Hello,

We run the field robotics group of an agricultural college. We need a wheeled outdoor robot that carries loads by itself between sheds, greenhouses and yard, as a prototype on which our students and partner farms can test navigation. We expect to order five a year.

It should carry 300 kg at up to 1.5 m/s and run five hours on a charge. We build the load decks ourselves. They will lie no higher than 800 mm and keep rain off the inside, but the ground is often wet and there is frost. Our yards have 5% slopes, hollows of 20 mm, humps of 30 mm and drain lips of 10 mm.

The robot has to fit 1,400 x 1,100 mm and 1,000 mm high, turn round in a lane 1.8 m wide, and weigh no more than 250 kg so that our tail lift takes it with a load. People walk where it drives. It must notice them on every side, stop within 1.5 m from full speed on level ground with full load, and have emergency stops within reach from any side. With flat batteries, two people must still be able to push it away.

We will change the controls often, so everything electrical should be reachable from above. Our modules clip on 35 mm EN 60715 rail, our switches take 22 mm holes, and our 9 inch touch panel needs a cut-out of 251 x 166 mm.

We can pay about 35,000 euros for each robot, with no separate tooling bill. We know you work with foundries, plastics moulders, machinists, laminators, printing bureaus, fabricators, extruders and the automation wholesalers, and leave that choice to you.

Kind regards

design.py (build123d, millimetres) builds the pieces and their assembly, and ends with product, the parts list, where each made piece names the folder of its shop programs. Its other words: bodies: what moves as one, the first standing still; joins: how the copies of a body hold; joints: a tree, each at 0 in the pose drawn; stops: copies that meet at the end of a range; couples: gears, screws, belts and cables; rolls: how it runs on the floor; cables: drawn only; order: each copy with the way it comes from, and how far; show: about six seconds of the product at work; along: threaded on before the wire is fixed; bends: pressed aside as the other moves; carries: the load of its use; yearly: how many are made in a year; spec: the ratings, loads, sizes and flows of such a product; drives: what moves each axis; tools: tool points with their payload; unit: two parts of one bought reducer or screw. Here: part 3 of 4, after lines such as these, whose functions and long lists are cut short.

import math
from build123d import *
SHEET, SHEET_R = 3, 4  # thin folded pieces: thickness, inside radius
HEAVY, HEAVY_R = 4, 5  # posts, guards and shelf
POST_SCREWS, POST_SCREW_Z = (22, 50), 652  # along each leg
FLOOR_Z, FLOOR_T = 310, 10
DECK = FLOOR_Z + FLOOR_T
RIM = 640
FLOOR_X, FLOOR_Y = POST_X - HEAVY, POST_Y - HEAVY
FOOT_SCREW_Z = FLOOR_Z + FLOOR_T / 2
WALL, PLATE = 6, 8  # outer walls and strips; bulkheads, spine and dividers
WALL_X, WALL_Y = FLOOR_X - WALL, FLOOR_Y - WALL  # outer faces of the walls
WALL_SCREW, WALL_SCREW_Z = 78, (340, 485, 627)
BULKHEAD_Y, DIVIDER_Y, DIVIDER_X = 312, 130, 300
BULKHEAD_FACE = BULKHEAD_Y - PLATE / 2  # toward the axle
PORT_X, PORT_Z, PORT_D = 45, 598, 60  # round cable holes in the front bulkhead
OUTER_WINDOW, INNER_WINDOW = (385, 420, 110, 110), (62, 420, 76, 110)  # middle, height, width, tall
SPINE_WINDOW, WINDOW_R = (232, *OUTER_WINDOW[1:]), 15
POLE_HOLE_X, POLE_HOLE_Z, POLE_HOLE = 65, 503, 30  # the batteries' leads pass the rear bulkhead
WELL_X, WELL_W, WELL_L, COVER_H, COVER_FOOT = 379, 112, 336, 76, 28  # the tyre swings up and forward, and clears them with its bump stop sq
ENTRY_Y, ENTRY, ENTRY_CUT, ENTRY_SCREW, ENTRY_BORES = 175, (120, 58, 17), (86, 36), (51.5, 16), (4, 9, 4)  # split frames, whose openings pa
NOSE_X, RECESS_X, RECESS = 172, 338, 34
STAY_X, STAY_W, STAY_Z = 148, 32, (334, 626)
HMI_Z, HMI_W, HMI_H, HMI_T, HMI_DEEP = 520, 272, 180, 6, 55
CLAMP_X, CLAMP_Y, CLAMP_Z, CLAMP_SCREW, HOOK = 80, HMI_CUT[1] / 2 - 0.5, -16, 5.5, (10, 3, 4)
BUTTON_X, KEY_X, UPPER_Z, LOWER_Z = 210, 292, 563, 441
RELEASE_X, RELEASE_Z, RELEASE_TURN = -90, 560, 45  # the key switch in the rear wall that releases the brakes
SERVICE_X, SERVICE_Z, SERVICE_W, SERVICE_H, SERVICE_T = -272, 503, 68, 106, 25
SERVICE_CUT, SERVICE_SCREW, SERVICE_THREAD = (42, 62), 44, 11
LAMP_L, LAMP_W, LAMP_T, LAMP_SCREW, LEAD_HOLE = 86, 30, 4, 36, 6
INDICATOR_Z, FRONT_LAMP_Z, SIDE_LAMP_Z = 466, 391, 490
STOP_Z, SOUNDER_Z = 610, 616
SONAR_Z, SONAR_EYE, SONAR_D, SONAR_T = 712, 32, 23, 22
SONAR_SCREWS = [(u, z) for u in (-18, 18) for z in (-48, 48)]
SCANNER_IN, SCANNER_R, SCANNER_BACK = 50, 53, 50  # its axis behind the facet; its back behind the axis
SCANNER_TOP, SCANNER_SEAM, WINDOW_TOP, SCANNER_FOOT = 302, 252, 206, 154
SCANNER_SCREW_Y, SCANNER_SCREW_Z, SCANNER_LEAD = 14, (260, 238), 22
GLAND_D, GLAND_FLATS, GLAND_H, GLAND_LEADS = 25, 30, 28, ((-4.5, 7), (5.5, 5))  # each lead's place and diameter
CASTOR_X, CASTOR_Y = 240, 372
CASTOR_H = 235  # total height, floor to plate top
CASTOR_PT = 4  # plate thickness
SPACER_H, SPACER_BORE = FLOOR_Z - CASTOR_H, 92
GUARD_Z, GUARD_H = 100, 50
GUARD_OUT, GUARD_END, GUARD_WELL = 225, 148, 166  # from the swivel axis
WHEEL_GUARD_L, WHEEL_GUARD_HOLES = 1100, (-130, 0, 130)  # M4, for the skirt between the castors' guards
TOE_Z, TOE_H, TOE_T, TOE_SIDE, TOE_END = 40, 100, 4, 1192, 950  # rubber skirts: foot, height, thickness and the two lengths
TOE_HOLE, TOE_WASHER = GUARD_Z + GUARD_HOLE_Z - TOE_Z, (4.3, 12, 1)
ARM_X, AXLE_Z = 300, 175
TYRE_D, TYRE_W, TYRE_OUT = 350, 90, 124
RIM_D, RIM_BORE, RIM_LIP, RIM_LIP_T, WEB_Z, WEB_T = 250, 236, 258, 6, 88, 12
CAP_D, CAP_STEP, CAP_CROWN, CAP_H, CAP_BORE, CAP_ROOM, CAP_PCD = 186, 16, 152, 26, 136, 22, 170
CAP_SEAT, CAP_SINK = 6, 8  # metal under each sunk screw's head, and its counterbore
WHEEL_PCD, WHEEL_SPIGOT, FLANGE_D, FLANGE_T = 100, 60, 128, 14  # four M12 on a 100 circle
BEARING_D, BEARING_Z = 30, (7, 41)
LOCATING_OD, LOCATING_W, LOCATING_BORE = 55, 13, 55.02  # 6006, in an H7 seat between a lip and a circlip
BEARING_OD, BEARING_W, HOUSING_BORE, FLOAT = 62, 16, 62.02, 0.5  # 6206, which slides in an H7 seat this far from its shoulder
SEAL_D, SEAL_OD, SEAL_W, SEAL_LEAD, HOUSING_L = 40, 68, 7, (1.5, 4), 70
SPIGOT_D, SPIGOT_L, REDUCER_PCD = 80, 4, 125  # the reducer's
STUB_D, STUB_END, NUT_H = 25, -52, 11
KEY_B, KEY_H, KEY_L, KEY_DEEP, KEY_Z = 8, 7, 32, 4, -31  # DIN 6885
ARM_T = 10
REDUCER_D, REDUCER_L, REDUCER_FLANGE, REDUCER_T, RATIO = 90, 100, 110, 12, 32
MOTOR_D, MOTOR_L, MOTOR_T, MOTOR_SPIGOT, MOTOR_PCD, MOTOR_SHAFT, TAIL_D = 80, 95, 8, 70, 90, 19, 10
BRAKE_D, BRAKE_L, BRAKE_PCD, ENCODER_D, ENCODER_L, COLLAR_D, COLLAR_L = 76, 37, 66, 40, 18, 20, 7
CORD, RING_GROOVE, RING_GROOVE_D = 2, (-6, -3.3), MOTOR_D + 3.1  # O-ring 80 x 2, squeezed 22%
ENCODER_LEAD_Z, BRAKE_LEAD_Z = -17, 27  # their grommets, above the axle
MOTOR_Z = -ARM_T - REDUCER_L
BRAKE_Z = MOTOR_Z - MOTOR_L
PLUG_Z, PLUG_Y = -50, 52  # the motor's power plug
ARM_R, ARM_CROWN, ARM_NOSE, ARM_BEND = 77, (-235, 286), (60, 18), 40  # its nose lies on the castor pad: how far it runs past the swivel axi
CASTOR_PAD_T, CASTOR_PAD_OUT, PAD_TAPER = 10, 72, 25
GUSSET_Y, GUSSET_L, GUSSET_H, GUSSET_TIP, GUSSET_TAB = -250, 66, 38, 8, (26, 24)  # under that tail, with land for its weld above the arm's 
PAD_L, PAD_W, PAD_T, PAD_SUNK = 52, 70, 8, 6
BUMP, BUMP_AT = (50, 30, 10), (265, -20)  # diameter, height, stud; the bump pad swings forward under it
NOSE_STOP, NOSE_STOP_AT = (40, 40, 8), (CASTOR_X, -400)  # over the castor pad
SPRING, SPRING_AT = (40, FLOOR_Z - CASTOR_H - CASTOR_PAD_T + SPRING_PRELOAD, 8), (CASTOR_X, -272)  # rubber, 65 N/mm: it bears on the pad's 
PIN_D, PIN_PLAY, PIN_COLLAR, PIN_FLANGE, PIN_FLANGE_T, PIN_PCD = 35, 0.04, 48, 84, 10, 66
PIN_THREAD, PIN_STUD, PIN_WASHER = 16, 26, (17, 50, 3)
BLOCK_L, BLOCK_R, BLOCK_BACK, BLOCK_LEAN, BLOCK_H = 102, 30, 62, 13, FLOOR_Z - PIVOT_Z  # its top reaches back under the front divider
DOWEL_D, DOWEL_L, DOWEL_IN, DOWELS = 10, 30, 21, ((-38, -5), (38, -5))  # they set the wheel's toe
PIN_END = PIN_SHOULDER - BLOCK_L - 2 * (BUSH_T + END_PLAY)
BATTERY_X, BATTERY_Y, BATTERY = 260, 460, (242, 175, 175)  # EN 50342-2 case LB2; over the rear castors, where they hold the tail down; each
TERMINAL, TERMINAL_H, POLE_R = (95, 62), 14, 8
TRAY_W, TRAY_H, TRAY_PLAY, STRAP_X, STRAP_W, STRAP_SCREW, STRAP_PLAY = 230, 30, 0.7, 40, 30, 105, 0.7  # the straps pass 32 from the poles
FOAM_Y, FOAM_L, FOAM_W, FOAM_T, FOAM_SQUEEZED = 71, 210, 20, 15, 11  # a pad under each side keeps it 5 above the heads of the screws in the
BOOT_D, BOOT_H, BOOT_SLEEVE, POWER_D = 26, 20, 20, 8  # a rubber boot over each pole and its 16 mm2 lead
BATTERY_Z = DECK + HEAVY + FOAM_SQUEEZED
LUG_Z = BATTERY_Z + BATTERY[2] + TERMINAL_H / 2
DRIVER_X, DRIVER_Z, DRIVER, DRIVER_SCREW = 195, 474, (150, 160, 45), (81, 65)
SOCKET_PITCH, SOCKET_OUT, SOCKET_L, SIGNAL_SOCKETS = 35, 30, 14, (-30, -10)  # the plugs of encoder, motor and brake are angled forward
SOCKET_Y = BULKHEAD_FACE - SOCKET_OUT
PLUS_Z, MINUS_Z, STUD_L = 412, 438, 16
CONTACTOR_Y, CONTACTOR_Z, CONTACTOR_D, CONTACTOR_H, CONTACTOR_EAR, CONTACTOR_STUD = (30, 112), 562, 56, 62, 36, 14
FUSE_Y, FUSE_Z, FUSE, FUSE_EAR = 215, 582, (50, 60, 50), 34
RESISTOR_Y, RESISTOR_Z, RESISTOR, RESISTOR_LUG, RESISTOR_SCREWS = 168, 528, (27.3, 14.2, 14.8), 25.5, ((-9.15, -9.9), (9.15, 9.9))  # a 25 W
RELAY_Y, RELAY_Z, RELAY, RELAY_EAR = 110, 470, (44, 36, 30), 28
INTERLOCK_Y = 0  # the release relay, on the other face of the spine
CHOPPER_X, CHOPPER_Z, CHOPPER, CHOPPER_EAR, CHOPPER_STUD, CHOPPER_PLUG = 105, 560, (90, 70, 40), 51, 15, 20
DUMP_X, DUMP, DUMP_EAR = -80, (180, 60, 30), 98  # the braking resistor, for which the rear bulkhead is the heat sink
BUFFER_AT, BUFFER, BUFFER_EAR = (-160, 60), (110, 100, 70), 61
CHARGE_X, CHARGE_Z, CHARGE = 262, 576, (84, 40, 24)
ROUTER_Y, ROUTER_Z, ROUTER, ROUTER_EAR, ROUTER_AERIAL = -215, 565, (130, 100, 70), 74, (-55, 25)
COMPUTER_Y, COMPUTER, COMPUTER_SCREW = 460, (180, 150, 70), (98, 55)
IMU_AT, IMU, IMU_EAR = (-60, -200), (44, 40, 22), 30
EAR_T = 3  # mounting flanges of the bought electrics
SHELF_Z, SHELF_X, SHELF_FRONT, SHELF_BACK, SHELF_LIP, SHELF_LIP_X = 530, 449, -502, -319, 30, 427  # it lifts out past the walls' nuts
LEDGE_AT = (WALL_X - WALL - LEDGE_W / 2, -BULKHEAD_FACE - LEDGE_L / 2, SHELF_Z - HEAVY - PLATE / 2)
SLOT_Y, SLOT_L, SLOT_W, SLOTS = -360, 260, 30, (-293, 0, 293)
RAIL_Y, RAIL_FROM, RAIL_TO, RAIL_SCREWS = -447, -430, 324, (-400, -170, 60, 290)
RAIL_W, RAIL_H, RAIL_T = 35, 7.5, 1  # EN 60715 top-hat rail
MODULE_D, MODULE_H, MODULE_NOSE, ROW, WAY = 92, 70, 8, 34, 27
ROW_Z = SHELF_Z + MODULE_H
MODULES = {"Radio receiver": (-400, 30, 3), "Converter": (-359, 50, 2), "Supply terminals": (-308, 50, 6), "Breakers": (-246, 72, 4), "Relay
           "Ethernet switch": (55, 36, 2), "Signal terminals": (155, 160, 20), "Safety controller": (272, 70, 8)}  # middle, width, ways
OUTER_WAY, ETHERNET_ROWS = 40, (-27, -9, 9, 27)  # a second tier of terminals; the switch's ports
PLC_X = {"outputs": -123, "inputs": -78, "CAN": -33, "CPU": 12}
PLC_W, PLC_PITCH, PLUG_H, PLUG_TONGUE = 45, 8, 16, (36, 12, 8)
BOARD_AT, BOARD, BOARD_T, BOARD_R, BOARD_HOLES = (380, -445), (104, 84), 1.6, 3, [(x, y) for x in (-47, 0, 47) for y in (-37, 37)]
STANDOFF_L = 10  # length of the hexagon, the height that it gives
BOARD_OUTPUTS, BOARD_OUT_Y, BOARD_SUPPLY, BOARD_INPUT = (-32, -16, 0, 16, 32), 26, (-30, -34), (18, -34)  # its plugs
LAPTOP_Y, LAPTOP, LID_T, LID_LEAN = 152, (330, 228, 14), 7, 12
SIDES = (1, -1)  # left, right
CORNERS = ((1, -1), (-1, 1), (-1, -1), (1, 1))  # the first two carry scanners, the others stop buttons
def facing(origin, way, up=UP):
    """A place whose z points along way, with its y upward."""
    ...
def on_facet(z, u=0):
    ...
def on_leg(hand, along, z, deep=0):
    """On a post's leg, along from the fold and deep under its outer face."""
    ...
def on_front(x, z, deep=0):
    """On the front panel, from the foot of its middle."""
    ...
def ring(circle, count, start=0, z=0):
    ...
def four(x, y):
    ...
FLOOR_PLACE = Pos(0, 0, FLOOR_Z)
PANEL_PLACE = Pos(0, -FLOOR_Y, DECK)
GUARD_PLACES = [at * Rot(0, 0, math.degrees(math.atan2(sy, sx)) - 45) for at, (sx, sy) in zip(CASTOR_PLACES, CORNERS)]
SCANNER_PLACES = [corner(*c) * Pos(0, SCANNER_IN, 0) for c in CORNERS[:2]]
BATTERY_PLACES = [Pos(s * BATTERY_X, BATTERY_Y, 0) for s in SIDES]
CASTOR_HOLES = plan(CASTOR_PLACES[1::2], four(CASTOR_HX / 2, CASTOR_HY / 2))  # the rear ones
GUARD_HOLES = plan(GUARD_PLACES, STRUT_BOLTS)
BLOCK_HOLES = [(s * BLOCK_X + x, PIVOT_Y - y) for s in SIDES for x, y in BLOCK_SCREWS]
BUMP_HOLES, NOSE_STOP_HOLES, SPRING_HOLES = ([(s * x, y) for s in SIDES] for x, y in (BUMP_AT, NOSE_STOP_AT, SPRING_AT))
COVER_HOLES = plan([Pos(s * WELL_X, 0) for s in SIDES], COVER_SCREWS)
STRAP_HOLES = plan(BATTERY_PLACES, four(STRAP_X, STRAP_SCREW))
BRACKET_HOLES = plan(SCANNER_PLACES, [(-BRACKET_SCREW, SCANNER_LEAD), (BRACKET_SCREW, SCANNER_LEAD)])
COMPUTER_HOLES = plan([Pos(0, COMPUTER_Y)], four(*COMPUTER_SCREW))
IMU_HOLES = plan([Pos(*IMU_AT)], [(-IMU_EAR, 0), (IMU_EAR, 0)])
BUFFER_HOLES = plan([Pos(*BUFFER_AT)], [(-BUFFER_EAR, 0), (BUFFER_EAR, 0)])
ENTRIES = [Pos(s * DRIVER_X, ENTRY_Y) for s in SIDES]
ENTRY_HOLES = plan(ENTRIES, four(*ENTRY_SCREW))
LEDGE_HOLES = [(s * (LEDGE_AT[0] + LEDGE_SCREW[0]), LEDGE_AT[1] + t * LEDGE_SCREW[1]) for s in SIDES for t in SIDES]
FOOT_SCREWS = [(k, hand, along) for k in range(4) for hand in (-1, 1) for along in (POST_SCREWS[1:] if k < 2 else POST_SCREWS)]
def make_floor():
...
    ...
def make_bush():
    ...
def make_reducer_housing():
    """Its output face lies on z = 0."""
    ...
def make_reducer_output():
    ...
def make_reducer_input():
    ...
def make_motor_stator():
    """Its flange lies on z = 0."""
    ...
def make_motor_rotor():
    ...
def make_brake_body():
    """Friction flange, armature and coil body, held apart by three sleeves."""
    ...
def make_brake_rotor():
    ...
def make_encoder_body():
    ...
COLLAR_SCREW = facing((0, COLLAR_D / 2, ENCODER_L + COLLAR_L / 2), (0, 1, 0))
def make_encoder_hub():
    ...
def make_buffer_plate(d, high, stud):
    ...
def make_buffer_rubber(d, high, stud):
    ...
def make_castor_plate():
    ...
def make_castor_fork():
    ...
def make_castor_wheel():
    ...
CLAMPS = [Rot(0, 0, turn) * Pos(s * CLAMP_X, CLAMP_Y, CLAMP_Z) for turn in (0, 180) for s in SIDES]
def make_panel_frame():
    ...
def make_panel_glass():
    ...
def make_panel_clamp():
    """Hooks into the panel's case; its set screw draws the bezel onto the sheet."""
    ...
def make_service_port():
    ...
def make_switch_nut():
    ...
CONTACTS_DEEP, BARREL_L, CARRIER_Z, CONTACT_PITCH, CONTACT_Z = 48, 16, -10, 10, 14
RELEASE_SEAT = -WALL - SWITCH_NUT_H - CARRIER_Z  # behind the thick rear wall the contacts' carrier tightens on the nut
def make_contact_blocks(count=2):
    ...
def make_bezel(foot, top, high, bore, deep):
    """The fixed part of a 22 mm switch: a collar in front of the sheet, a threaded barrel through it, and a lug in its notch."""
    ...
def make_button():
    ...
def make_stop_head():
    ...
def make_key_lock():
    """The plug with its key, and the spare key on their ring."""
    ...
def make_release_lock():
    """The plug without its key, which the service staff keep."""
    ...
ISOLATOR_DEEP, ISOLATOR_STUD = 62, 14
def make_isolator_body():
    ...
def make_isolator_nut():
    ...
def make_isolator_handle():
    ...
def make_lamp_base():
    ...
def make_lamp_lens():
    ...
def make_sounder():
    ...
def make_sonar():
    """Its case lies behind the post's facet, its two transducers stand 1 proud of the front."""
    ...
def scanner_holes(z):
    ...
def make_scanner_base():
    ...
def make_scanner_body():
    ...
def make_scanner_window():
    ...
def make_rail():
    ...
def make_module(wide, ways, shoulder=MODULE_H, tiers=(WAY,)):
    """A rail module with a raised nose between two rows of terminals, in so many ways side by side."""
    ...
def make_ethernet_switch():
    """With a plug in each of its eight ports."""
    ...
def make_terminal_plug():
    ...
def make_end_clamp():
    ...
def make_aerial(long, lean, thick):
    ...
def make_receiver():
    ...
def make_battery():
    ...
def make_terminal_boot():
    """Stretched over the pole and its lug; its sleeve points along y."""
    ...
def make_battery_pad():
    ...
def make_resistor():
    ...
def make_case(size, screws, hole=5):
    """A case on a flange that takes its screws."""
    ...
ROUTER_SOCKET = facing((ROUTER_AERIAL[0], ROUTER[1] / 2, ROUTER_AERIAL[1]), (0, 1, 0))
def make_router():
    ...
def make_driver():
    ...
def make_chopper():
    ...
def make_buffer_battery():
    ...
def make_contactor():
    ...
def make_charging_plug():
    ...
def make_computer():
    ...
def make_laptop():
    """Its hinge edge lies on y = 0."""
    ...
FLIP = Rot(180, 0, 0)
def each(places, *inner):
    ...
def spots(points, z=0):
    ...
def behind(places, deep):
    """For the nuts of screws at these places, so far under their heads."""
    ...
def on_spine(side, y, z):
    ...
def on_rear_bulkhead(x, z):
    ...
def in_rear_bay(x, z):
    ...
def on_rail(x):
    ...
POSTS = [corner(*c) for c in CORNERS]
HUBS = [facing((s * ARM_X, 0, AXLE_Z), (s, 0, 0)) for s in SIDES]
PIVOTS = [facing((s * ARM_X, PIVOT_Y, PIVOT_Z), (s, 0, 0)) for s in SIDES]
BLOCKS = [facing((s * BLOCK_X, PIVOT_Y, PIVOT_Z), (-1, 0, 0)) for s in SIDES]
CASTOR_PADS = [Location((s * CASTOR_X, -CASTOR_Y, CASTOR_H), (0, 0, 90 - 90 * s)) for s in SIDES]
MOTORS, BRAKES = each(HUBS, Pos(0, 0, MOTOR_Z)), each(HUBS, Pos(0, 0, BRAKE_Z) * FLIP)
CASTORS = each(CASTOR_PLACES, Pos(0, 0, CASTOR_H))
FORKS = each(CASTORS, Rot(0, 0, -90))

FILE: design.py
SIDE_SKIRTS = [facing((s * (CASTOR_X + GUARD_OUT + WALL), 0, TOE_Z), (s, 0, 0)) for s in SIDES]
END_SKIRTS = [facing((0, s * (CASTOR_Y + GUARD_OUT), TOE_Z), (0, s, 0)) for s in SIDES]
SKIRT_WASHERS = (each(SIDE_SKIRTS, *[Pos(y, TOE_HOLE, TOE_T) for y in (*SIDE_SCREW_Y, *WHEEL_GUARD_HOLES)])
                 + each(END_SKIRTS, *[Pos(x, TOE_HOLE, TOE_T) for x in END_SCREW_X]))
BLUE, RED, KEY, ISOLATOR = (PANEL_PLACE * on_front(x, z, RECESS) for x in (BUTTON_X, KEY_X) for z in (UPPER_Z, LOWER_Z))
STOPS = each(POSTS[2:], on_facet(STOP_Z))
RELEASE = facing((RELEASE_X, WALL_Y, RELEASE_Z), (0, 1, 0))
SOUNDERS, SONARS = each(POSTS[:2], on_facet(SOUNDER_Z)), each(POSTS[:2], on_facet(SONAR_Z))
HMI, SERVICE = PANEL_PLACE * on_front(0, HMI_Z), PANEL_PLACE * on_front(SERVICE_X, SERVICE_Z, RECESS)
INDICATORS = each(POSTS, on_facet(INDICATOR_Z) * Rot(0, 0, 90))
MARKERS = [PANEL_PLACE * on_front(0, FRONT_LAMP_Z), *[facing((s * WALL_X, 0, SIDE_LAMP_Z), (s, 0, 0)) for s in SIDES], facing((0, WALL_Y, SIDE_LAMP_Z), (0, 1, 0))]
STRAPS = each(BATTERY_PLACES, Pos(-STRAP_X, 0, DECK + HEAVY), Pos(STRAP_X, 0, DECK + HEAVY))
DRIVERS = [on_rear_bulkhead(s * DRIVER_X, DRIVER_Z) for s in SIDES]
CONTACTORS = [on_spine(1, y, CONTACTOR_Z) for y in CONTACTOR_Y]
FUSE_PLACE, ROUTER_PLACE, CHARGE_PLACE = on_spine(1, FUSE_Y, FUSE_Z), on_spine(-1, ROUTER_Y, ROUTER_Z), on_rear_bulkhead(CHARGE_X, CHARGE_Z)
RESISTOR_PLACE, RELAY_PLACE, INTERLOCK_PLACE = on_spine(1, RESISTOR_Y, RESISTOR_Z), on_spine(1, RELAY_Y, RELAY_Z), on_spine(-1, INTERLOCK_Y, RELAY_Z)
CHOPPER_PLACE, DUMP_PLACE = in_rear_bay(CHOPPER_X, CHOPPER_Z), in_rear_bay(DUMP_X, CHOPPER_Z)
GLANDS = each(SCANNER_PLACES, Pos(0, SCANNER_LEAD, DECK))
BOARD_POSTS = each([Pos(*BOARD_AT, SHELF_Z)], *spots(BOARD_HOLES))
BOARD_TOP = SHELF_Z + STANDOFF_L + BOARD_T
WALL_SCREWS = {end: [at * on_leg(hand, WALL_SCREW, z, HEAVY) for at in POSTS for hand in SIDES for z in WALL_SCREW_Z
                     if ((at * on_leg(hand, 0, 0)).z_axis.direction.Y < -0.5) == end] for end in (True, False)}  # at the front panel, or elsewhere
POST_TOP_SCREWS = each(POSTS, *[on_leg(hand, along, POST_SCREW_Z) for hand in SIDES for along in POST_SCREWS])

AT = {
    "Floor": [FLOOR_PLACE],
    "Divider": [facing((0, s * DIVIDER_Y, DECK), (0, -1, 0)) for s in SIDES],
    "Spine": [facing((0, 0, DECK), (1, 0, 0))],
    "Front bulkhead": [facing((0, -BULKHEAD_Y, DECK), (0, -1, 0))],
    "Rear bulkhead": [facing((0, BULKHEAD_Y, DECK), (0, -1, 0))],
    "Window edging": [facing((a * OUTER_WINDOW[0], b * BULKHEAD_Y, OUTER_WINDOW[1]), (0, -1, 0)) for a, b in CORNERS] + [facing((0, *SPINE_WINDOW[:2]), (1, 0, 0))],
    "Narrow edging": [facing((s * INNER_WINDOW[0], s * BULKHEAD_Y, INNER_WINDOW[1]), (0, -1, 0)) for s in SIDES],
    "Port grommet": [facing((s * PORT_X, -BULKHEAD_Y, PORT_Z), (0, -1, 0)) for s in SIDES],
    "Link grommet": [facing((s * POLE_HOLE_X, BULKHEAD_Y, POLE_HOLE_Z), (0, -1, 0)) for s in SIDES],
    "Side wall": [facing((s * (WALL_X - WALL), 0, DECK), (s, 0, 0)) for s in SIDES],
    "Rear wall": [facing((0, WALL_Y - WALL, DECK), (0, 1, 0))],
    "Panel stay": [facing((s * STAY_X, SHEET + WALL - FLOOR_Y, DECK), (0, -1, 0)) for s in SIDES],
    "Shelf ledge": [Location((s * LEDGE_AT[0], *LEDGE_AT[1:]), (0, 0, 90 - 90 * s)) for s in SIDES],
    "Front panel": [PANEL_PLACE],
    "Stay screw": [PANEL_PLACE * on_front(s * STAY_X, z) for s in SIDES for z in STAY_Z],
    "Corner strip": each(POSTS, *[on_leg(hand, 0, DECK, HEAVY + WALL / 2) * Rot(0, 90 - 90 * hand, 0) for hand in SIDES]),
    "Wall screw": WALL_SCREWS[False] + WALL_SCREWS[True],
    "Wall nut": behind(WALL_SCREWS[False], 2 * WALL) + behind(WALL_SCREWS[True], WALL + SHEET),
    "Scanner post": POSTS[:2],
    "Stop post": POSTS[2:],
    "Post screw": POST_TOP_SCREWS,
    "Post nut": behind(POST_TOP_SCREWS, HEAVY + WALL),
    "Foot screw": [POSTS[k] * on_leg(hand, along, FOOT_SCREW_Z) for k, hand, along in FOOT_SCREWS],
    "Guard": each(GUARD_PLACES, Pos(0, 0, GUARD_Z)),
    "Guard screw": spots(GUARD_HOLES, DECK),
    "Guard nut": behind(spots(GUARD_HOLES, DECK), FLOOR_T + HEAVY),
    "Wheel guard": [facing((s * (CASTOR_X + GUARD_OUT), 0, GUARD_Z), (s, 0, 0)) for s in SIDES],
    "Side skirt": SIDE_SKIRTS, "End skirt": END_SKIRTS,
    "Skirt washer": SKIRT_WASHERS,
    "Skirt screw": each(SKIRT_WASHERS, Pos(0, 0, TOE_WASHER[2])),
    "Wheel cover": [Pos(s * WELL_X, 0, DECK + COVER_H) * FLIP for s in SIDES],
    "Cover screw": spots(COVER_HOLES, DECK + SHEET),
    # castors
    "Castor spacer": CASTORS[1::2], "Castor fork": FORKS, "Castor wheel": FORKS,
    "Castor plate": [FORKS[k] if sy < 0 else CASTORS[k] for k, (sx, sy) in enumerate(CORNERS)],  # lengthwise on the rockers
    "Castor bolt": spots(CASTOR_HOLES, DECK),
    "Castor nut": behind(spots(CASTOR_HOLES, DECK), FLOOR_T + SPACER_H + CASTOR_PT),
    # rockers
    "Pivot block": BLOCKS,
    "Pivot bush": each(BLOCKS, Pos(0, 0, BLOCK_L / 2), Pos(0, 0, -BLOCK_L / 2) * FLIP),
    "Block dowel": each(each(BLOCKS, BLOCK_TOP), *spots(DOWELS, -DOWEL_IN)),
    "Block screw": spots(BLOCK_HOLES, DECK),
    "Pivot pin": PIVOTS,
    "Pin screw": each(PIVOTS, *spots(PIN_SCREWS, PIN_FLANGE_T)),
    "Pin washer": behind(PIVOTS, -PIN_END),
    "Pin nut": behind(PIVOTS, PIN_WASHER[2] - PIN_END),
    "Arm plate": [facing((s * (ARM_X - ARM_T / 2), 0, AXLE_Z), (1, 0, 0)) for s in SIDES],
    "Castor pad": [Location((s * CASTOR_X, -CASTOR_Y, CASTOR_H + CASTOR_PAD_T / 2), (0, 90 - 90 * s, 0)) for s in SIDES],
    "Pad gusset": [facing((s * (ARM_X - ARM_T), GUSSET_Y, CASTOR_H), (0, s, 0)) for s in SIDES],
    "Pad screw": behind(each(CASTOR_PADS, *spots(PAD_SCREWS)), CASTOR_PT),
    "Bump pad": [Location((s * (ARM_X - ARM_T), 0, AXLE_Z + ARM_R - PAD_SUNK), (0, 0, 90 - 90 * s)) for s in SIDES],
    **{f"{name} {part}": each(spots(holes, FLOOR_Z), FLIP) for name, holes in (("Bump stop", BUMP_HOLES), ("Nose stop", NOSE_STOP_HOLES), ("Rocker spring", SPRING_HOLES)) for part in ("plate", "rubber")},
    # hubs and wheels
    "Hub housing": HUBS, "Wheel shaft": HUBS, "Rim": HUBS,
    "Locating outer ring": each(HUBS, Pos(0, 0, BEARING_Z[0])), "Locating inner ring": each(HUBS, Pos(0, 0, BEARING_Z[0])),
    "Bearing outer ring": each(HUBS, Pos(0, 0, BEARING_Z[1])), "Bearing inner ring": each(HUBS, Pos(0, 0, BEARING_Z[1])),
    "Bearing circlip": each(HUBS, Pos(0, 0, BEARING_Z[0] + LOCATING_W)),
    "Bearing spacer": each(HUBS, Pos(0, 0, BEARING_Z[0] + LOCATING_W)),
    "Shaft seal": behind(HUBS, -HOUSING_L),
    "Shaft locknut": each(HUBS, Pos(0, 0, BEARING_Z[0] - NUT_H)),
    "Shaft key": each(HUBS, Plane((0, STUB_D / 2 - KEY_DEEP, KEY_Z), (0, 0, 1), (0, 1, 0)).location),
    "Drive tyre": each(HUBS, Pos(0, 0, TYRE_OUT - TYRE_W)),
    "Wheel bolt": each(HUBS, *spots(ring(WHEEL_PCD, 4, 45), WEB_Z + WEB_T)),
    "Hub cap": each(HUBS, Pos(0, 0, WEB_Z + WEB_T)),
    "Hub cap screw": each(HUBS, *spots(ring(CAP_PCD, 6), WEB_Z + WEB_T + CAP_SEAT)),
    # drives
    "Reducer housing": each(HUBS, Pos(0, 0, -ARM_T)), "Reducer output": each(HUBS, Pos(0, 0, -ARM_T)), "Reducer input": each(HUBS, Pos(0, 0, -ARM_T)),
    "Reducer screw": behind(each(HUBS, *spots(ring(REDUCER_PCD, 4, 45))), ARM_T + REDUCER_T),
    "Motor stator": MOTORS, "Motor rotor": MOTORS,
    "Motor screw": behind(each(MOTORS, *spots(ring(MOTOR_PCD, 4, 45))), MOTOR_T),
    "Brake body": BRAKES, "Brake rotor": BRAKES, "Brake cover": BRAKES,
    "Encoder body": each(BRAKES, Pos(0, 0, BRAKE_L)), "Encoder hub": each(BRAKES, Pos(0, 0, BRAKE_L)),
    "Encoder set screw": each(BRAKES, Pos(0, 0, BRAKE_L) * COLLAR_SCREW),
    "Brake screw": each(BRAKES, *spots(ring(BRAKE_PCD, 3, 90), BRAKE_L + 2)),
    "Brake cover screw": each(BRAKES, *HOOD_SCREWS),
    "Brake cover O-ring": each(BRAKES, Pos(0, 0, sum(RING_GROOVE) / 2)),
    "Grommet": each(BRAKES, *HOOD_GROMMETS),

    "Entry frame": each(ENTRIES, Pos(0, 0, DECK)), "Entry screw": spots(ENTRY_HOLES, DECK + ENTRY[2]),
    # scanners and the fittings of the posts
    "Scanner bracket": each(SCANNER_PLACES, Pos(0, SCANNER_LEAD, FLOOR_Z)),
    "Bracket screw": behind(spots(BRACKET_HOLES, FLOOR_Z), SHEET),
    "Scanner base": SCANNER_PLACES, "Scanner body": SCANNER_PLACES, "Scanner window": SCANNER_PLACES,
    "Scanner screw": each(each(SCANNER_PLACES, *[at for z in SCANNER_SCREW_Z for at in scanner_holes(z)]), Pos(0, 0, SHEET)),
    "Scanner gland": GLANDS,
    "Ultrasonic sensor": SONARS,
    "Sensor screw": each(SONARS, *spots(SONAR_SCREWS)),
    "Sounder": SOUNDERS, "Sounder nut": each(SOUNDERS, Pos(0, 0, -HEAVY)),
    "Emergency stop collar": STOPS, "Emergency stop button": STOPS, "Emergency stop contacts": STOPS, "Emergency stop nut": each(STOPS, Pos(0, 0, -HEAVY)),
    "Indicator lamp base": INDICATORS, "Indicator lamp lens": INDICATORS, "Marker lamp base": MARKERS, "Marker lamp lens": MARKERS,
    "Lamp screw": each(INDICATORS + MARKERS, Pos(-LAMP_SCREW, 0, LAMP_T), Pos(LAMP_SCREW, 0, LAMP_T)),
    # front panel
    "Touch panel frame": [HMI], "Touch panel glass": [HMI],
    "Touch panel clamp": each([HMI], *CLAMPS),
    "Clamp set screw": behind(each(each([HMI], *CLAMPS), Pos(0, CLAMP_SCREW, -CLAMP_Z)), SHEET + 20),
    "Service port": [SERVICE],
    "Service port screw": behind(each([SERVICE], Pos(0, -SERVICE_SCREW), Pos(0, SERVICE_SCREW)), SHEET),
    "Reset button bezel": [BLUE], "Reset button": [BLUE], "Reset button contacts": [BLUE], "Reset button nut": [BLUE * Pos(0, 0, -SHEET)],
    "Halt button bezel": [RED], "Halt button": [RED], "Halt button contacts": [RED], "Halt button nut": [RED * Pos(0, 0, -SHEET)],
    "Key switch bezel": [KEY], "Key switch lock": [KEY], "Key switch contacts": [KEY], "Key switch nut": [KEY * Pos(0, 0, -SHEET)],
    "Isolator body": [ISOLATOR], "Isolator nut": [ISOLATOR], "Isolator handle": [ISOLATOR],
    # brake release
    "Release switch bezel": [RELEASE], "Release switch lock": [RELEASE], "Release switch nut": [RELEASE * Pos(0, 0, -WALL)], "Release switch contacts": [RELEASE * Pos(0, 0, RELEASE_SEAT)],
    "Release relay": [INTERLOCK_PLACE],
    "Buffer battery": [Pos(*BUFFER_AT, DECK)], "Buffer screw": spots(BUFFER_HOLES, DECK + EAR_T),
    # shelf
    "Shelf": [on_rail(0) * Rot(0, 180, 0)],
    "Shelf screw": spots(LEDGE_HOLES, SHELF_Z),
    "Slot edging": [Pos(x, SLOT_Y, SHELF_Z - HEAVY / 2) for x in SLOTS],
    "Rail": [on_rail(0)],
    "Rail screw": [on_rail(x) * Pos(0, 0, RAIL_T) for x in RAIL_SCREWS],
    "Rail nut": behind([on_rail(x) for x in RAIL_SCREWS], HEAVY),
    **{name: [on_rail(x)] for name, (x, wide, ways) in MODULES.items()},
    "Controller module": [on_rail(x) for x in PLC_X.values()],
    "Controller plug": [Pos(x, RAIL_Y + s * ROW, ROW_Z) for x in PLC_X.values() for s in SIDES],
    "End clamp": [on_rail(-419), on_rail(311)],
    "Whip aerial": [Pos(MODULES["Radio receiver"][0], RAIL_Y, ROW_Z + MODULE_NOSE)],
    "Stand-off": BOARD_POSTS,
    "Signal board": [Pos(*BOARD_AT, SHELF_Z + STANDOFF_L)],
    "Board screw": each(BOARD_POSTS, Pos(0, 0, STANDOFF_L + BOARD_T)),
    # power and computing
    "Battery tray": each(BATTERY_PLACES, Pos(0, 0, DECK)),
    "Battery pad": each(BATTERY_PLACES, *[Pos(0, s * FOAM_Y, DECK + HEAVY) for s in SIDES]),
    "Battery": each(BATTERY_PLACES, Pos(0, 0, BATTERY_Z)),
    "Terminal boot": [at * Location((s * end * TERMINAL[0], TERMINAL[1], BATTERY_Z + BATTERY[2]), (0, 0, s * turn)) for at, s in zip(BATTERY_PLACES, SIDES) for end, turn in ((1, 0), (-1, 90))],
    "Battery strap": STRAPS,
    "Strap screw": spots(STRAP_HOLES, DECK + HEAVY + SHEET),
    "Motor driver": DRIVERS,
    "Driver screw": each(DRIVERS, *spots(four(*DRIVER_SCREW), EAR_T)),
    "Contactor": CONTACTORS, "Main fuse": [FUSE_PLACE], "Router": [ROUTER_PLACE],
    "Router aerial": [ROUTER_PLACE * ROUTER_SOCKET],
    "Spine screw": each(CONTACTORS, Pos(0, -CONTACTOR_EAR, EAR_T), Pos(0, CONTACTOR_EAR, EAR_T))
    + [at * Pos(s * ear, 0, EAR_T) for at, ear in ((FUSE_PLACE, FUSE_EAR), (RELAY_PLACE, RELAY_EAR), (ROUTER_PLACE, ROUTER_EAR), (INTERLOCK_PLACE, RELAY_EAR)) for s in SIDES],
    "Precharge resistor": [RESISTOR_PLACE], "Resistor screw": each([RESISTOR_PLACE], *spots(RESISTOR_SCREWS, 2.5)),
    "Precharge relay": [RELAY_PLACE], "Brake chopper": [CHOPPER_PLACE], "Braking resistor": [DUMP_PLACE],
    "Chopper screw": [at * Pos(s * ear, 0, EAR_T) for at, ear in ((CHOPPER_PLACE, CHOPPER_EAR), (DUMP_PLACE, DUMP_EAR)) for s in SIDES],
    "Charging plug": [CHARGE_PLACE],
    "Charging plug screw": [CHARGE_PLACE * Pos(0, s * CHARGE[1] / 4, CHARGE[2]) for s in SIDES],
    "Computer": [Pos(0, COMPUTER_Y, DECK)], "Computer screw": spots(COMPUTER_HOLES, DECK + EAR_T),
    "Inertial sensor": [Pos(*IMU_AT, DECK)], "Inertial sensor screw": spots(IMU_HOLES, DECK + EAR_T),
    "Laptop": [Pos(0, LAPTOP_Y, RIM)],
}


def placed(name, shape):
    return [at * shape for at in AT[name]]


if __name__ == "__main__":
    assembly = Compound(children=[
        *placed("Floor", make_floor()),  # Floor
        *placed("Divider", make_divider()),  # Divider
        *placed("Spine", make_spine()),  # Spine
        *placed("Front bulkhead", make_front_bulkhead()),  # Front bulkhead
        *placed("Rear bulkhead", make_rear_bulkhead()),  # Rear bulkhead
        *placed("Window edging", make_edging(*OUTER_WINDOW[2:], WINDOW_R, PLATE)),  # Window edging
        *placed("Narrow edging", make_edging(*INNER_WINDOW[2:], WINDOW_R, PLATE)),  # Narrow edging
        *placed("Port grommet", make_edging(PORT_D, PORT_D, PORT_D / 2, PLATE)),  # Port grommet
        *placed("Link grommet", make_edging(POLE_HOLE, POLE_HOLE, POLE_HOLE / 2, PLATE)),  # Link grommet
        *placed("Side wall", make_side_wall()),  # Side wall
        *placed("Rear wall", make_rear_wall()),  # Rear wall
        *placed("Panel stay", make_panel_stay()),  # Panel stay
        *placed("Shelf ledge", make_shelf_ledge()),  # Shelf ledge
        *placed("Front panel", make_front_panel()),  # Front panel
        *placed("Stay screw", make_button_screw(5, 10)),  # Stay screw
        *placed("Corner strip", make_corner_strip()),  # Corner strip
        *placed("Wall screw", make_button_screw(5, 20)),  # Wall screw
        *placed("Wall nut", make_nut(5)),  # Wall nut
        *placed("Scanner post", make_scanner_post()),  # Scanner post
        *placed("Stop post", make_stop_post()),  # Stop post
        *placed("Post screw", make_button_screw(5, 20)),  # Post screw
        *placed("Post nut", make_nut(5)),  # Post nut
        *placed("Foot screw", make_button_screw(5, 16)),  # Foot screw
        *placed("Guard", make_guard()),  # Guard
        *placed("Guard screw", make_cap_screw(8, 25)),  # Guard screw
        *placed("Guard nut", make_nut(8)),  # Guard nut
        *placed("Wheel guard", make_wheel_guard()),  # Wheel guard
        *placed("Side skirt", make_toe_skirt(TOE_SIDE, (*SIDE_SCREW_Y, *WHEEL_GUARD_HOLES))),  # Side skirt
        *placed("End skirt", make_toe_skirt(TOE_END, END_SCREW_X)),  # End skirt
        *placed("Skirt washer", make_ring(*TOE_WASHER)),  # Skirt washer
        *placed("Skirt screw", make_button_screw(4, 16)),  # Skirt screw
        *placed("Wheel cover", make_wheel_cover()),  # Wheel cover
        *placed("Cover screw", make_button_screw(5, 12)),  # Cover screw
        *placed("Castor spacer", make_castor_spacer()),  # Castor spacer
        *placed("Castor plate", make_castor_plate()),  # Castor plate
        *placed("Castor fork", make_castor_fork()),  # Castor fork
        *placed("Castor wheel", make_castor_wheel()),  # Castor wheel
        *placed("Castor bolt", make_cap_screw(10, 110)),  # Castor bolt
        *placed("Castor nut", make_nut(10)),  # Castor nut
        *placed("Pivot block", make_pivot_block()),  # Pivot block
        *placed("Pivot bush", make_bush()),  # Pivot bush
        *placed("Block dowel", make_dowel()),  # Block dowel
        *placed("Block screw", make_cap_screw(10, 30)),  # Block screw
        *placed("Pivot pin", make_pivot_pin()),  # Pivot pin
        *placed("Pin screw", make_cap_screw(8, 20)),  # Pin screw
        *placed("Pin washer", make_ring(*PIN_WASHER)),  # Pin washer
        *placed("Pin nut", make_nut(16)),  # Pin nut
        *placed("Arm plate", make_arm_plate()),  # Arm plate
        *placed("Castor pad", make_castor_pad()),  # Castor pad
        *placed("Pad gusset", make_pad_gusset()),  # Pad gusset
        *placed("Pad screw", make_hex_bolt(10, 16)),  # Pad screw
        *placed("Bump pad", make_bump_pad()),  # Bump pad
        *placed("Bump stop plate", make_buffer_plate(*BUMP)),  # Bump stop plate
        *placed("Bump stop rubber", make_buffer_rubber(*BUMP)),  # Bump stop rubber
        *placed("Nose stop plate", make_buffer_plate(*NOSE_STOP)),  # Nose stop plate
        *placed("Nose stop rubber", make_buffer_rubber(*NOSE_STOP)),  # Nose stop rubber
        *placed("Rocker spring plate", make_buffer_plate(*SPRING)),  # Rocker spring plate
        *placed("Rocker spring rubber", make_buffer_rubber(*SPRING)),  # Rocker spring rubber
        *placed("Hub housing", make_hub_housing()),  # Hub housing
        *placed("Wheel shaft", make_wheel_shaft()),  # Wheel shaft
        *placed("Locating outer ring", make_bearing_outer(LOCATING_OD, LOCATING_W, 38.2, 49)),  # Locating outer ring
        *placed("Locating inner ring", make_bearing_inner(LOCATING_W, 38.2)),  # Locating inner ring
        *placed("Bearing outer ring", make_bearing_outer(BEARING_OD, BEARING_W, 40.8, 53)),  # Bearing outer ring
        *placed("Bearing inner ring", make_bearing_inner(BEARING_W, 40.8)),  # Bearing inner ring
        *placed("Bearing circlip", make_circlip()),  # Bearing circlip
        *placed("Bearing spacer", make_bearing_spacer()),  # Bearing spacer
        *placed("Shaft seal", make_shaft_seal()),  # Shaft seal
        *placed("Shaft locknut", make_shaft_nut()),  # Shaft locknut
        *placed("Shaft key", make_key()),  # Shaft key
        *placed("Rim", make_rim()),  # Rim
        *placed("Drive tyre", make_tyre()),  # Drive tyre
        *placed("Wheel bolt", make_hex_bolt(12, 25)),  # Wheel bolt
        *placed("Hub cap", make_hub_cap()),  # Hub cap
        *placed("Hub cap screw", make_cap_screw(4, 16)),  # Hub cap screw
        *placed("Reducer housing", make_reducer_housing()),  # Reducer housing
        *placed("Reducer output", make_reducer_output()),  # Reducer output
        *placed("Reducer input", make_reducer_input()),  # Reducer input
        *placed("Reducer screw", make_cap_screw(8, 35)),  # Reducer screw
        *placed("Motor stator", make_motor_stator()),  # Motor stator
        *placed("Motor rotor", make_motor_rotor()),  # Motor rotor
        *placed("Motor screw", make_cap_screw(5, 20)),  # Motor screw
        *placed("Brake body", make_brake_body()),  # Brake body
        *placed("Brake rotor", make_brake_rotor()),  # Brake rotor
        *placed("Encoder body", make_encoder_body()),  # Encoder body
        *placed("Encoder hub", make_encoder_hub()),  # Encoder hub
        *placed("Encoder set screw", make_set_screw(3, 5)),  # Encoder set screw
        *placed("Brake screw", make_cap_screw(4, 50)),  # Brake screw
        *placed("Brake cover", make_brake_cover()),  # Brake cover
        *placed("Brake cover screw", make_button_screw(3, 10)),  # Brake cover screw
        *placed("Brake cover O-ring", make_o_ring()),  # Brake cover O-ring
        *placed("Grommet", make_grommet()),  # Grommet
        *placed("Entry frame", make_entry_frame()),  # Entry frame
        *placed("Entry screw", make_button_screw(5, 25)),  # Entry screw
        *placed("Scanner bracket", make_scanner_bracket()),  # Scanner bracket
        *placed("Bracket screw", make_button_screw(6, 12)),  # Bracket screw
        *placed("Scanner base", make_scanner_base()),  # Scanner base
        *placed("Scanner body", make_scanner_body()),  # Scanner body
        *placed("Scanner window", make_scanner_window()),  # Scanner window
        *placed("Scanner screw", make_cap_screw(5, 12)),  # Scanner screw
        *placed("Scanner gland", make_gland()),  # Scanner gland
        *placed("Ultrasonic sensor", make_sonar()),  # Ultrasonic sensor
        *placed("Sensor screw", make_button_screw(3, 10)),  # Sensor screw
        *placed("Sounder", make_sounder()),  # Sounder
        *placed("Sounder nut", make_switch_nut()),  # Sounder nut
        *placed("Emergency stop collar", make_bezel(46, 36, 24, 24, 15)),  # Emergency stop collar
        *placed("Emergency stop button", make_stop_head()),  # Emergency stop button
        *placed("Emergency stop contacts", make_contact_blocks(3)),  # Emergency stop contacts
        *placed("Emergency stop nut", make_switch_nut()),  # Emergency stop nut
        *placed("Indicator lamp base", make_lamp_base()),  # Indicator lamp base
        *placed("Indicator lamp lens", make_lamp_lens()),  # Indicator lamp lens
        *placed("Marker lamp base", make_lamp_base()),  # Marker lamp base
        *placed("Marker lamp lens", make_lamp_lens()),  # Marker lamp lens
        *placed("Lamp screw", make_button_screw(3, 10)),  # Lamp screw
        *placed("Touch panel frame", make_panel_frame()),  # Touch panel frame
        *placed("Touch panel glass", make_panel_glass()),  # Touch panel glass
        *placed("Touch panel clamp", make_panel_clamp()),  # Touch panel clamp
        *placed("Clamp set screw", make_set_screw(4, 20)),  # Clamp set screw
        *placed("Service port", make_service_port()),  # Service port
        *placed("Service port screw", make_button_screw(4, 12)),  # Service port screw
        *placed("Reset button bezel", make_bezel(32, 31, 12, 24, 11)),  # Reset button bezel
        *placed("Reset button", make_button()),  # Reset button
        *placed("Reset button contacts", make_contact_blocks()),  # Reset button contacts
        *placed("Reset button nut", make_switch_nut()),  # Reset button nut
        *placed("Halt button bezel", make_bezel(38, 35, 12, 24, 11)),  # Halt button bezel
        *placed("Halt button", make_button()),  # Halt button
        *placed("Halt button contacts", make_contact_blocks()),  # Halt button contacts
        *placed("Halt button nut", make_switch_nut()),  # Halt button nut
        *placed("Key switch bezel", make_bezel(30, 28, 28, 19, 24)),  # Key switch bezel
        *placed("Key switch lock", make_key_lock()),  # Key switch lock
        *placed("Key switch contacts", make_contact_blocks()),  # Key switch contacts
        *placed("Key switch nut", make_switch_nut()),  # Key switch nut
        *placed("Isolator body", make_isolator_body()),  # Isolator body
        *placed("Isolator nut", make_isolator_nut()),  # Isolator nut
        *placed("Isolator handle", make_isolator_handle()),  # Isolator handle
        *placed("Release switch bezel", make_bezel(30, 28, 12, 19, 11)),  # Release switch bezel
        *placed("Release switch lock", make_release_lock()),  # Release switch lock
        *placed("Release switch contacts", make_contact_blocks(3)),  # Release switch contacts
        *placed("Release switch nut", make_switch_nut()),  # Release switch nut
        *placed("Release relay", make_case(RELAY, [(-RELAY_EAR, 0), (RELAY_EAR, 0)])),  # Release relay
        *placed("Buffer battery", make_buffer_battery()),  # Buffer battery
        *placed("Buffer screw", make_button_screw(5, 12)),  # Buffer screw
        *placed("Shelf", make_shelf()),  # Shelf
        *placed("Shelf screw", make_button_screw(5, 12)),  # Shelf screw
        *placed("Slot edging", make_edging(SLOT_L, SLOT_W, SLOT_W / 2, HEAVY)),  # Slot edging
        *placed("Rail", make_rail()),  # Rail
        *placed("Rail screw", make_button_screw(5, 12)),  # Rail screw
        *placed("Rail nut", make_nut(5)),  # Rail nut
        *placed("Radio receiver", make_receiver()),  # Radio receiver
        *placed("Converter", make_module(*MODULES["Converter"][1:])),  # Converter
        *placed("Supply terminals", make_module(*MODULES["Supply terminals"][1:])),  # Supply terminals
        *placed("Breakers", make_module(*MODULES["Breakers"][1:])),  # Breakers
        *placed("Relays", make_module(*MODULES["Relays"][1:])),  # Relays
        *placed("Controller module", make_module(PLC_W, 1, MODULE_H - PLUG_H)),  # Controller module
        *placed("Controller plug", make_terminal_plug()),  # Controller plug
        *placed("Ethernet switch", make_ethernet_switch()),  # Ethernet switch
        *placed("Signal terminals", make_module(*MODULES["Signal terminals"][1:])),  # Signal terminals
        *placed("Safety controller", make_module(*MODULES["Safety controller"][1:], tiers=(WAY, OUTER_WAY))),  # Safety controller
        *placed("End clamp", make_end_clamp()),  # End clamp
        *placed("Whip aerial", make_aerial(90, (-12, 26, 0), 2.5)),  # Whip aerial
        *placed("Stand-off", make_standoff()),  # Stand-off
        *placed("Signal board", make_signal_board()),  # Signal board
        *placed("Board screw", make_button_screw(3, 6)),  # Board screw
        *placed("Battery tray", make_battery_tray()),  # Battery tray
        *placed("Battery pad", make_battery_pad()),  # Battery pad
        *placed("Battery", make_battery()),  # Battery
        *placed("Terminal boot", make_terminal_boot()),  # Terminal boot
        *placed("Battery strap", make_battery_strap()),  # Battery strap
        *placed("Strap screw", make_cap_screw(6, 16)),  # Strap screw
        *placed("Motor driver", make_driver()),  # Motor driver
        *placed("Driver screw", make_button_screw(5, 10)),  # Driver screw
        *placed("Contactor", make_contactor()),  # Contactor
        *placed("Main fuse", make_case(FUSE, [(-FUSE_EAR, 0), (FUSE_EAR, 0)])),  # Main fuse
        *placed("Router", make_router()),  # Router
        *placed("Router aerial", make_aerial(42, (0, 0, 0), 8)),  # Router aerial
        *placed("Spine screw", make_button_screw(5, 10)),  # Spine screw
        *placed("Precharge resistor", make_resistor()),  # Precharge resistor
        *placed("Resistor screw", make_button_screw(3, 10)),  # Resistor screw
        *placed("Precharge relay", make_case(RELAY, [(-RELAY_EAR, 0), (RELAY_EAR, 0)])),  # Precharge relay
        *placed("Brake chopper", make_chopper()),  # Brake chopper
        *placed("Braking resistor", make_case(DUMP, [(-DUMP_EAR, 0), (DUMP_EAR, 0)])),  # Braking resistor
        *placed("Chopper screw", make_button_screw(5, 10)),  # Chopper screw
        *placed("Charging plug", make_charging_plug()),  # Charging plug
        *placed("Charging plug screw", make_cap_screw(4, 30)),  # Charging plug screw
        *placed("Computer", make_computer()),  # Computer
        *placed("Computer screw", make_button_screw(5, 12)),  # Computer screw
        *placed("Inertial sensor", make_case(IMU, [(-IMU_EAR, 0), (IMU_EAR, 0)], 4)),  # Inertial sensor
        *placed("Inertial sensor screw", make_button_screw(4, 12)),  # Inertial sensor screw
        *placed("Laptop", make_laptop()),  # Laptop
    ])


# ---------------------------------------------------------------- cables

BEND = 3.5  # least radius of a bend, in diameters
ARCH, FRONT_GAP = 24, -516  # leads rise through the shelf's slots or in front of it, and arch this high over their terminals
POWER_LANE = 338  # the battery leads along the left wall
CROSS_LOW, CROSS_HIGH, CROSS_DATA, CROSS_TOP = 360, 400, 414, 460  # levels of the leads along the walls and across the front bay


def lead(d, colour, *route, bend=0, arm=None):
    """A cable along straight runs, rounded at each corner. From an arm, it hangs free between its first corner and its third."""
    route = [Vector(p) for p in route]
    ways = [(b - a).normalized() for a, b in zip(route, route[1:])]
    through = [(0, route[0], ways[0])]
    for k in range(1, len(route) - 1):
        back = max(bend, BEND * d) * math.tan(math.radians(ways[k - 1].get_angle(ways[k])) / 2)
        if not (arm and k == 2):
            through += [(k, route[k] - ways[k - 1] * back, ways[k - 1]), (k, route[k] + ways[k] * back, ways[k])]
    through.append((len(route), route[-1], ways[-1]))
    return {"d": d, "finish": f"{colour} rubber", "through": [[arm if arm and k < 2 else "frame", [round(v, 2) for v in at], [round(v, 4) for v in way]] for k, at, way in through]}


def runs(start, *moves):
    """A route from a point, each move setting some of x, y and z anew."""
    route = [tuple(start)]
    for move in moves:
        route.append(tuple(move.get(axis, was) for axis, was in zip("xyz", route[-1])))
    return route


def way(name, k, row=WAY):
    """A terminal of a rail module, counted from the robot's right, in a row this far behind the rail."""
    x, wide, ways = MODULES[name]
    return Vector(x + wide * ((k + 0.5) / ways - 0.5), RAIL_Y + row, ROW_Z)


def plc(name, k, row=WAY):
    return Vector(PLC_X[name] + (k - 2) * PLC_PITCH, RAIL_Y + row, ROW_Z)


def ethernet(k):
    """The plug in one of the switch's ports."""
    return way("Ethernet switch", k % 2, ETHERNET_ROWS[k // 2]) + (0, 0, SOCKET_L)


def supply(k, row=WAY):
    return way("Supply terminals", k, row)


def signal(k, row=WAY):
    return way("Signal terminals", k, row)


def safety(k, row=OUTER_WAY):
    return way("Safety controller", k, row)


def to_rail(end, z, y=SLOT_Y, arch=ARCH, aside=0, lane=None):
    """Along any lane across the front bay, up past the shelf at y, and over into a terminal."""
    x, top = end.X + aside, end.Z + arch
    return [(x, lane, z)] * bool(lane) + [(x, y, z), (x, y, top), (end.X, end.Y, top), end]


def from_rail(start, high, port_x, port_z):
    """From a terminal through a round hole in the front bulkhead."""
    return start, (start.X, start.Y, high), (port_x, -BULKHEAD_Y - 40, port_z), (port_x, -BULKHEAD_Y + 30, port_z)


def board_x(channel, pair):
    return BOARD_AT[0] + BOARD_OUTPUTS[channel] + 5 * pair - 2.5


def to_board(channel, pair, z):
    x, y = board_x(channel, pair), BOARD_AT[1] + BOARD_OUT_Y
    return (x, SLOT_Y, z), (x, SLOT_Y, BOARD_TOP + 35), (x, y, BOARD_TOP + 35), (x, y, BOARD_TOP)


def in_post(k, deep, z, along=0):
    return tuple((POSTS[k] * Pos(along, deep, z)).position)


def scanner_lead(k, which, z):
    """Up from a scanner through its gland: 0 is its supply and safety lead, 1 its Ethernet lead."""
    return [in_post(k, SCANNER_IN + SCANNER_LEAD, level, GLAND_LEADS[which][0]) for level in (SCANNER_TOP, z)]


def right_channel(x, lane, z=CROSS_HIGH):
    """Forward over the right wheel's cover, to a lane across the front bay."""
    return (x, 440, z), (x, lane, z)


def wire(colour, a, b, lean, rise):
    """A loop between two terminals."""
    return lead(2.5, colour, a, a + (0, lean, rise), b + (0, lean, rise), b, bend=min(0.7 * rise, 0.4 * abs(b.X - a.X)))


def arm_leads(s, arm):
    """Motor, encoder and brake: each hangs free from the arm, with the slack for its travel in two bends, rises through the entry frame and turns back to its plug."""
    motor_x, brake_x, top = ARM_X + MOTOR_Z + PLUG_Z, ARM_X + BRAKE_Z - BRAKE_L, DRIVER_Z - (DRIVER[1] + SOCKET_L) / 2
    routes = (("green", (brake_x - ENCODER_L, AXLE_Z + ENCODER_LEAD_Z), (3, AXLE_Z + ENCODER_LEAD_Z), 3),
              ("orange", (motor_x, AXLE_Z + PLUG_Y), (motor_x, 262), 70),
              ("black", (brake_x, AXLE_Z + BRAKE_LEAD_Z), (8, AXLE_Z + BRAKE_LEAD_Z), 8))
    leads = []
    for socket, d, (colour, (x, z), (turn_x, turn_z), bow) in zip((-1, 0, 1), ENTRY_BORES, routes):
        entry, low = s * DRIVER_X + socket * SOCKET_PITCH, 260 - 22 * s * socket
        leads.append(lead(d, colour, (s * x, 0, z), (s * turn_x, 0, turn_z), *runs((s * bow, ENTRY_Y, low), dict(x=entry), dict(z=top), dict(y=SOCKET_Y - 7)), arm=arm))
    return leads


def from_pole(s):
    """From a battery's inner pole through the rear bulkhead."""
    return runs((s * (INNER_POLE - POLE_R), POLE_Y, LUG_Z), dict(x=s * POLE_HOLE_X), dict(y=420), dict(y=360, z=POLE_HOLE_Z), dict(y=285))


def stop_contact(k, end, deep, z):
    """From the upper or the lower terminal of a stop button's third contact, out and to that level."""
    return [in_post(k, out, level, CONTACT_PITCH) for out, level in ((CONTACTS_DEEP, STOP_Z + end * CONTACT_Z), (deep, STOP_Z + end * CONTACT_Z), (deep, z))]


INNER_POLE, OUTER_POLE, POLE_Y = BATTERY_X - TERMINAL[0], BATTERY_X + TERMINAL[0], BATTERY_Y + TERMINAL[1]
LINK_X, REAR_LANE = PLATE / 2 + CONTACTOR_H + STUD_L / 2, 566  # leads along the rear wall keep out of the batteries' way up
STUD_Y = BULKHEAD_FACE - DRIVER[2] - STUD_L
FEED_IN, FEED_OUT, FEED_ON, FEED_END = (y + s * CONTACTOR_STUD for y in CONTACTOR_Y for s in (-1, 1))  # the four studs of the contactors
FUSE_TOP, RESISTOR_X, DRIVER_TOP = PLATE / 2 + FUSE[2], (PLATE + RESISTOR[2]) / 2 + 2, DRIVER_Z + DRIVER[1] / 2 + SOCKET_L
ISOLATOR_Y, CONTACTS_Y, HMI_Y = (RECESS - FLOOR_Y + ISOLATOR_DEEP, RECESS - FLOOR_Y + CONTACTS_DEEP, HMI_DEEP - FLOOR_Y)
CHARGE_END, CHARGE_Y, ROUTER_TOP = CHARGE_X - CHARGE[0] / 2, BULKHEAD_FACE - CHARGE[2] / 2, ROUTER_Z + ROUTER[1] / 2 + SOCKET_L
COMPUTER_FACE, DRIVER_SIDE = COMPUTER_Y - COMPUTER[1] / 2 - SOCKET_L, DRIVER[0] / 2 + SOCKET_L
CHOPPER_STUD_Y, DUMP_Y = (BULKHEAD_FACE + PLATE + out for out in (CHOPPER[2] + STUD_L / 2, CHOPPER[2] / 2))
RELAY_TOP, RELEASE_Y, BUFFER_TOP = PLATE / 2 + RELAY[2], WALL_Y + RELEASE_SEAT - CONTACTS_DEEP, DECK + BUFFER[2] + SOCKET_L
BOARD_FEED, BOARD_SIGNALS = (tuple(a + b for a, b in zip(BOARD_AT, plug)) + (BOARD_TOP,) for plug in (BOARD_SUPPLY, BOARD_INPUT))
RED_LEAD, BLUE_LEAD, DARK_LEAD, YELLOW_LEAD, TEAL_LEAD, GREY_LEAD = "#c4283a", "#27308c", "#1d1d3a", "#ece58a", "#1f7f80", "#55585c"

# Rails: 51.2 V, 80 A from two batteries in series, through the main fuse and the isolator; two contactors in series pass it to the drivers.
#   Its leads are 16 mm2 as far as the drivers, the brake chopper, the charging plug and the two poles of the controls' 6 A breaker (two more are spare).
#   A relay puts the precharge resistor across the second contactor, which closes only if the drivers report 90% of the battery's voltage within 2 s.
#   The chopper switches its resistor across the drivers from 59 V (27 A), so they brake on full or frozen batteries too; the charger stops at 57.6 V.
#   The charging plug joins behind the isolator and is dead when that is off.
#   24 V, 10 A from the converter behind that breaker, through fuse terminals of 6.3 A (ways 0 and 1 are 0 V; neither pole is joined to the frame):
#   way 2 feeds the radio, and the router by a relay (0.4 A); way 3 the signal terminals, and so the computer, touch panel, signal board and buffer battery (3.2 A);
#   way 4 the drivers' logic with the encoders and brakes (1.5 A), which stay alive when the contactors drop; way 5 the controller, switch, safety controller and scanners (2 A).
# Each motor (18 A rated, held to 27 A by its driver, 4 x 2.5 mm2), brake (24 V, 0.5 A) and encoder has a cable through a split frame in the floor to its own driver.
#   Each driver passes its encoder's sine and cosine on to the safety controller, which watches speed and direction and picks the scanners' fields by them.
# The safety controller also reads both stop buttons and both scanners on two channels, the key, the reset button, the brake release key, the charging plug's
#   pilot contacts, and the mirror contacts of the contactors and the precharge relay, which come back in their coils' cables; a welded contact bars the next start.
#   For a scanner the drivers brake under control, then lose torque and brake release. A stop button, the release key or a charger also drops contactors and relay.
# To push the robot, the buffer battery lifts both brakes (1 A) through the drivers' forced-release inputs. In series lie the two NO contacts of a key switch that springs back,
#   a third NC contact of each stop button, and the NC contact of the release relay. Letting the key go, or either stop button, puts the brakes on, also on a dead robot.
#   While it has power, the safety controller holds that relay open and reads it back. It lets it close only at a standstill with the contactors open, and opens it again over 0.5 m/s.
# The controller's input module feeds and reads the ultrasonic sensors. By the signal terminals it reads the halt button, and the outputs reach the signal board for lamps and sounders.
# One CAN bus links the controller's CAN module, the radio, the inertial sensor and the drivers.
# The Ethernet switch links both scanners, whose scans the computer maps and steers by, the computer, controller, touch panel, service port and router; the laptop hangs on the router.
CABLES = [
    # battery to drivers
    lead(POWER_D, "black", *runs((OUTER_POLE, POLE_Y + POLE_R, LUG_Z), dict(y=REAR_LANE + 6), dict(x=-OUTER_POLE), dict(y=POLE_Y + POLE_R))),
    lead(POWER_D, RED_LEAD, *from_pole(1), (96, FUSE_Y, FUSE_Z - 16), (FUSE_TOP, FUSE_Y, FUSE_Z - 16)),
    lead(POWER_D, RED_LEAD, *runs((FUSE_TOP, FUSE_Y, FUSE_Z + 16), dict(x=165), dict(y=155, z=LOWER_Z - ISOLATOR_STUD), dict(x=POWER_LANE), dict(y=-400), dict(x=KEY_X, y=-450), dict(y=ISOLATOR_Y))),
    lead(POWER_D, RED_LEAD, *runs((KEY_X, ISOLATOR_Y, LOWER_Z + ISOLATOR_STUD), dict(y=-450), dict(x=POWER_LANE, y=-400), dict(y=-170), dict(x=LINK_X), dict(z=CONTACTOR_Z), dict(y=FEED_IN - 7))),
    lead(POWER_D, RED_LEAD, (LINK_X, FEED_OUT + 7, CONTACTOR_Z), (LINK_X, FEED_ON - 7, CONTACTOR_Z)),
    lead(POWER_D, RED_LEAD, *runs((LINK_X, FEED_END + 7, CONTACTOR_Z), dict(y=170), dict(y=190, z=PLUS_Z), dict(x=DRIVER_X), dict(y=STUD_Y))),
    lead(POWER_D, "black", *from_pole(-1)[:-1], *runs((-POLE_HOLE_X, 190, POLE_HOLE_Z), dict(z=MINUS_Z), dict(x=-DRIVER_X), dict(y=STUD_Y))),
    *[lead(POWER_D, colour, (DRIVER_X - 7, STUD_Y + 8, z), (7 - DRIVER_X, STUD_Y + 8, z)) for colour, z in ((RED_LEAD, PLUS_Z), ("black", MINUS_Z))],
    # precharge relay and resistor
    lead(3, RED_LEAD, *runs((LINK_X, FEED_ON, CONTACTOR_Z - 7), dict(z=RELAY_Z), dict(x=RELAY_TOP))),
    lead(3, RED_LEAD, *runs((RELAY_TOP, FEED_END, RELAY_Z), dict(x=50), dict(y=RESISTOR_Y + RESISTOR_LUG - 2, z=RESISTOR_Z), dict(x=RESISTOR_X))),
    lead(3, RED_LEAD, *runs((RESISTOR_X, RESISTOR_Y - RESISTOR_LUG + 2, RESISTOR_Z), dict(x=40), dict(x=LINK_X, y=FEED_END, z=RESISTOR_Z + 10), dict(z=CONTACTOR_Z - 7))),
    # brake chopper and its resistor
    *[lead(POWER_D, colour, *runs((DRIVER_X + 7, STUD_Y + 8, z), dict(x=356), dict(y=CHOPPER_STUD_Y), dict(x=CHOPPER_X + s * CHOPPER_STUD), dict(z=CHOPPER_Z - 7)))
      for colour, z, s in ((RED_LEAD, PLUS_Z, -1), ("black", MINUS_Z, 1))],
    lead(7, GREY_LEAD, *runs((CHOPPER_X - CHOPPER[0] / 2 - SOCKET_L, DUMP_Y, CHOPPER_Z + CHOPPER_PLUG), dict(x=DUMP_X + DUMP[0] / 2))),
    # charging plug and its pilot contacts
    lead(POWER_D, RED_LEAD, *runs((CHARGE_END, CHARGE_Y, CHARGE_Z + 10), dict(x=102), dict(y=150), dict(x=LINK_X, y=70, z=600), dict(y=FEED_IN), dict(z=CONTACTOR_Z + 7))),
    lead(POWER_D, "black", *runs((CHARGE_END, CHARGE_Y, CHARGE_Z - 10), dict(x=135), dict(y=210), dict(z=MINUS_Z), dict(x=DRIVER_X), dict(y=STUD_Y))),
    lead(4, GREY_LEAD, *runs((295, CHARGE_Y, CHARGE_Z - CHARGE[1] / 2), dict(z=510), dict(x=372), dict(y=200, z=CROSS_DATA), dict(y=-396)), *to_rail(safety(5), CROSS_DATA, lane=-396)),
    # supply of the controls
    lead(POWER_D, RED_LEAD, (KEY_X - 7, ISOLATOR_Y - 8, LOWER_Z + ISOLATOR_STUD), (240, ISOLATOR_Y - 8, LOWER_Z + ISOLATOR_STUD), (180, -480, 480), *to_rail(way("Breakers", 1), 480, arch=30, lane=-480)),
    lead(POWER_D, "black", *runs((-DRIVER_X - 7, STUD_Y + 8, MINUS_Z), dict(x=-345), dict(y=-420)), *to_rail(way("Breakers", 0), MINUS_Z, arch=30, lane=-420)),
    *[wire(colour, way("Breakers", k, -WAY), way("Converter", k, -WAY), -6 * k, 20) for k, colour in enumerate(("black", RED_LEAD))],
    wire(BLUE_LEAD, way("Converter", 0), supply(0), 0, 14), wire(RED_LEAD, way("Converter", 1), supply(2), 8, 20),
    wire(DARK_LEAD, supply(2, -WAY), way("Radio receiver", 1, -WAY), 6, 32), wire(BLUE_LEAD, supply(1), way("Radio receiver", 1), 10, 32), wire(RED_LEAD, supply(2, -WAY), way("Relays", 0, -WAY), 6, 26),
    wire(RED_LEAD, supply(3), signal(1), 20, 38), wire(RED_LEAD, supply(5), plc("outputs", 0, OUTER_WAY), 11, 14), wire(BLUE_LEAD, supply(1), plc("outputs", 1, OUTER_WAY), 21, 17),
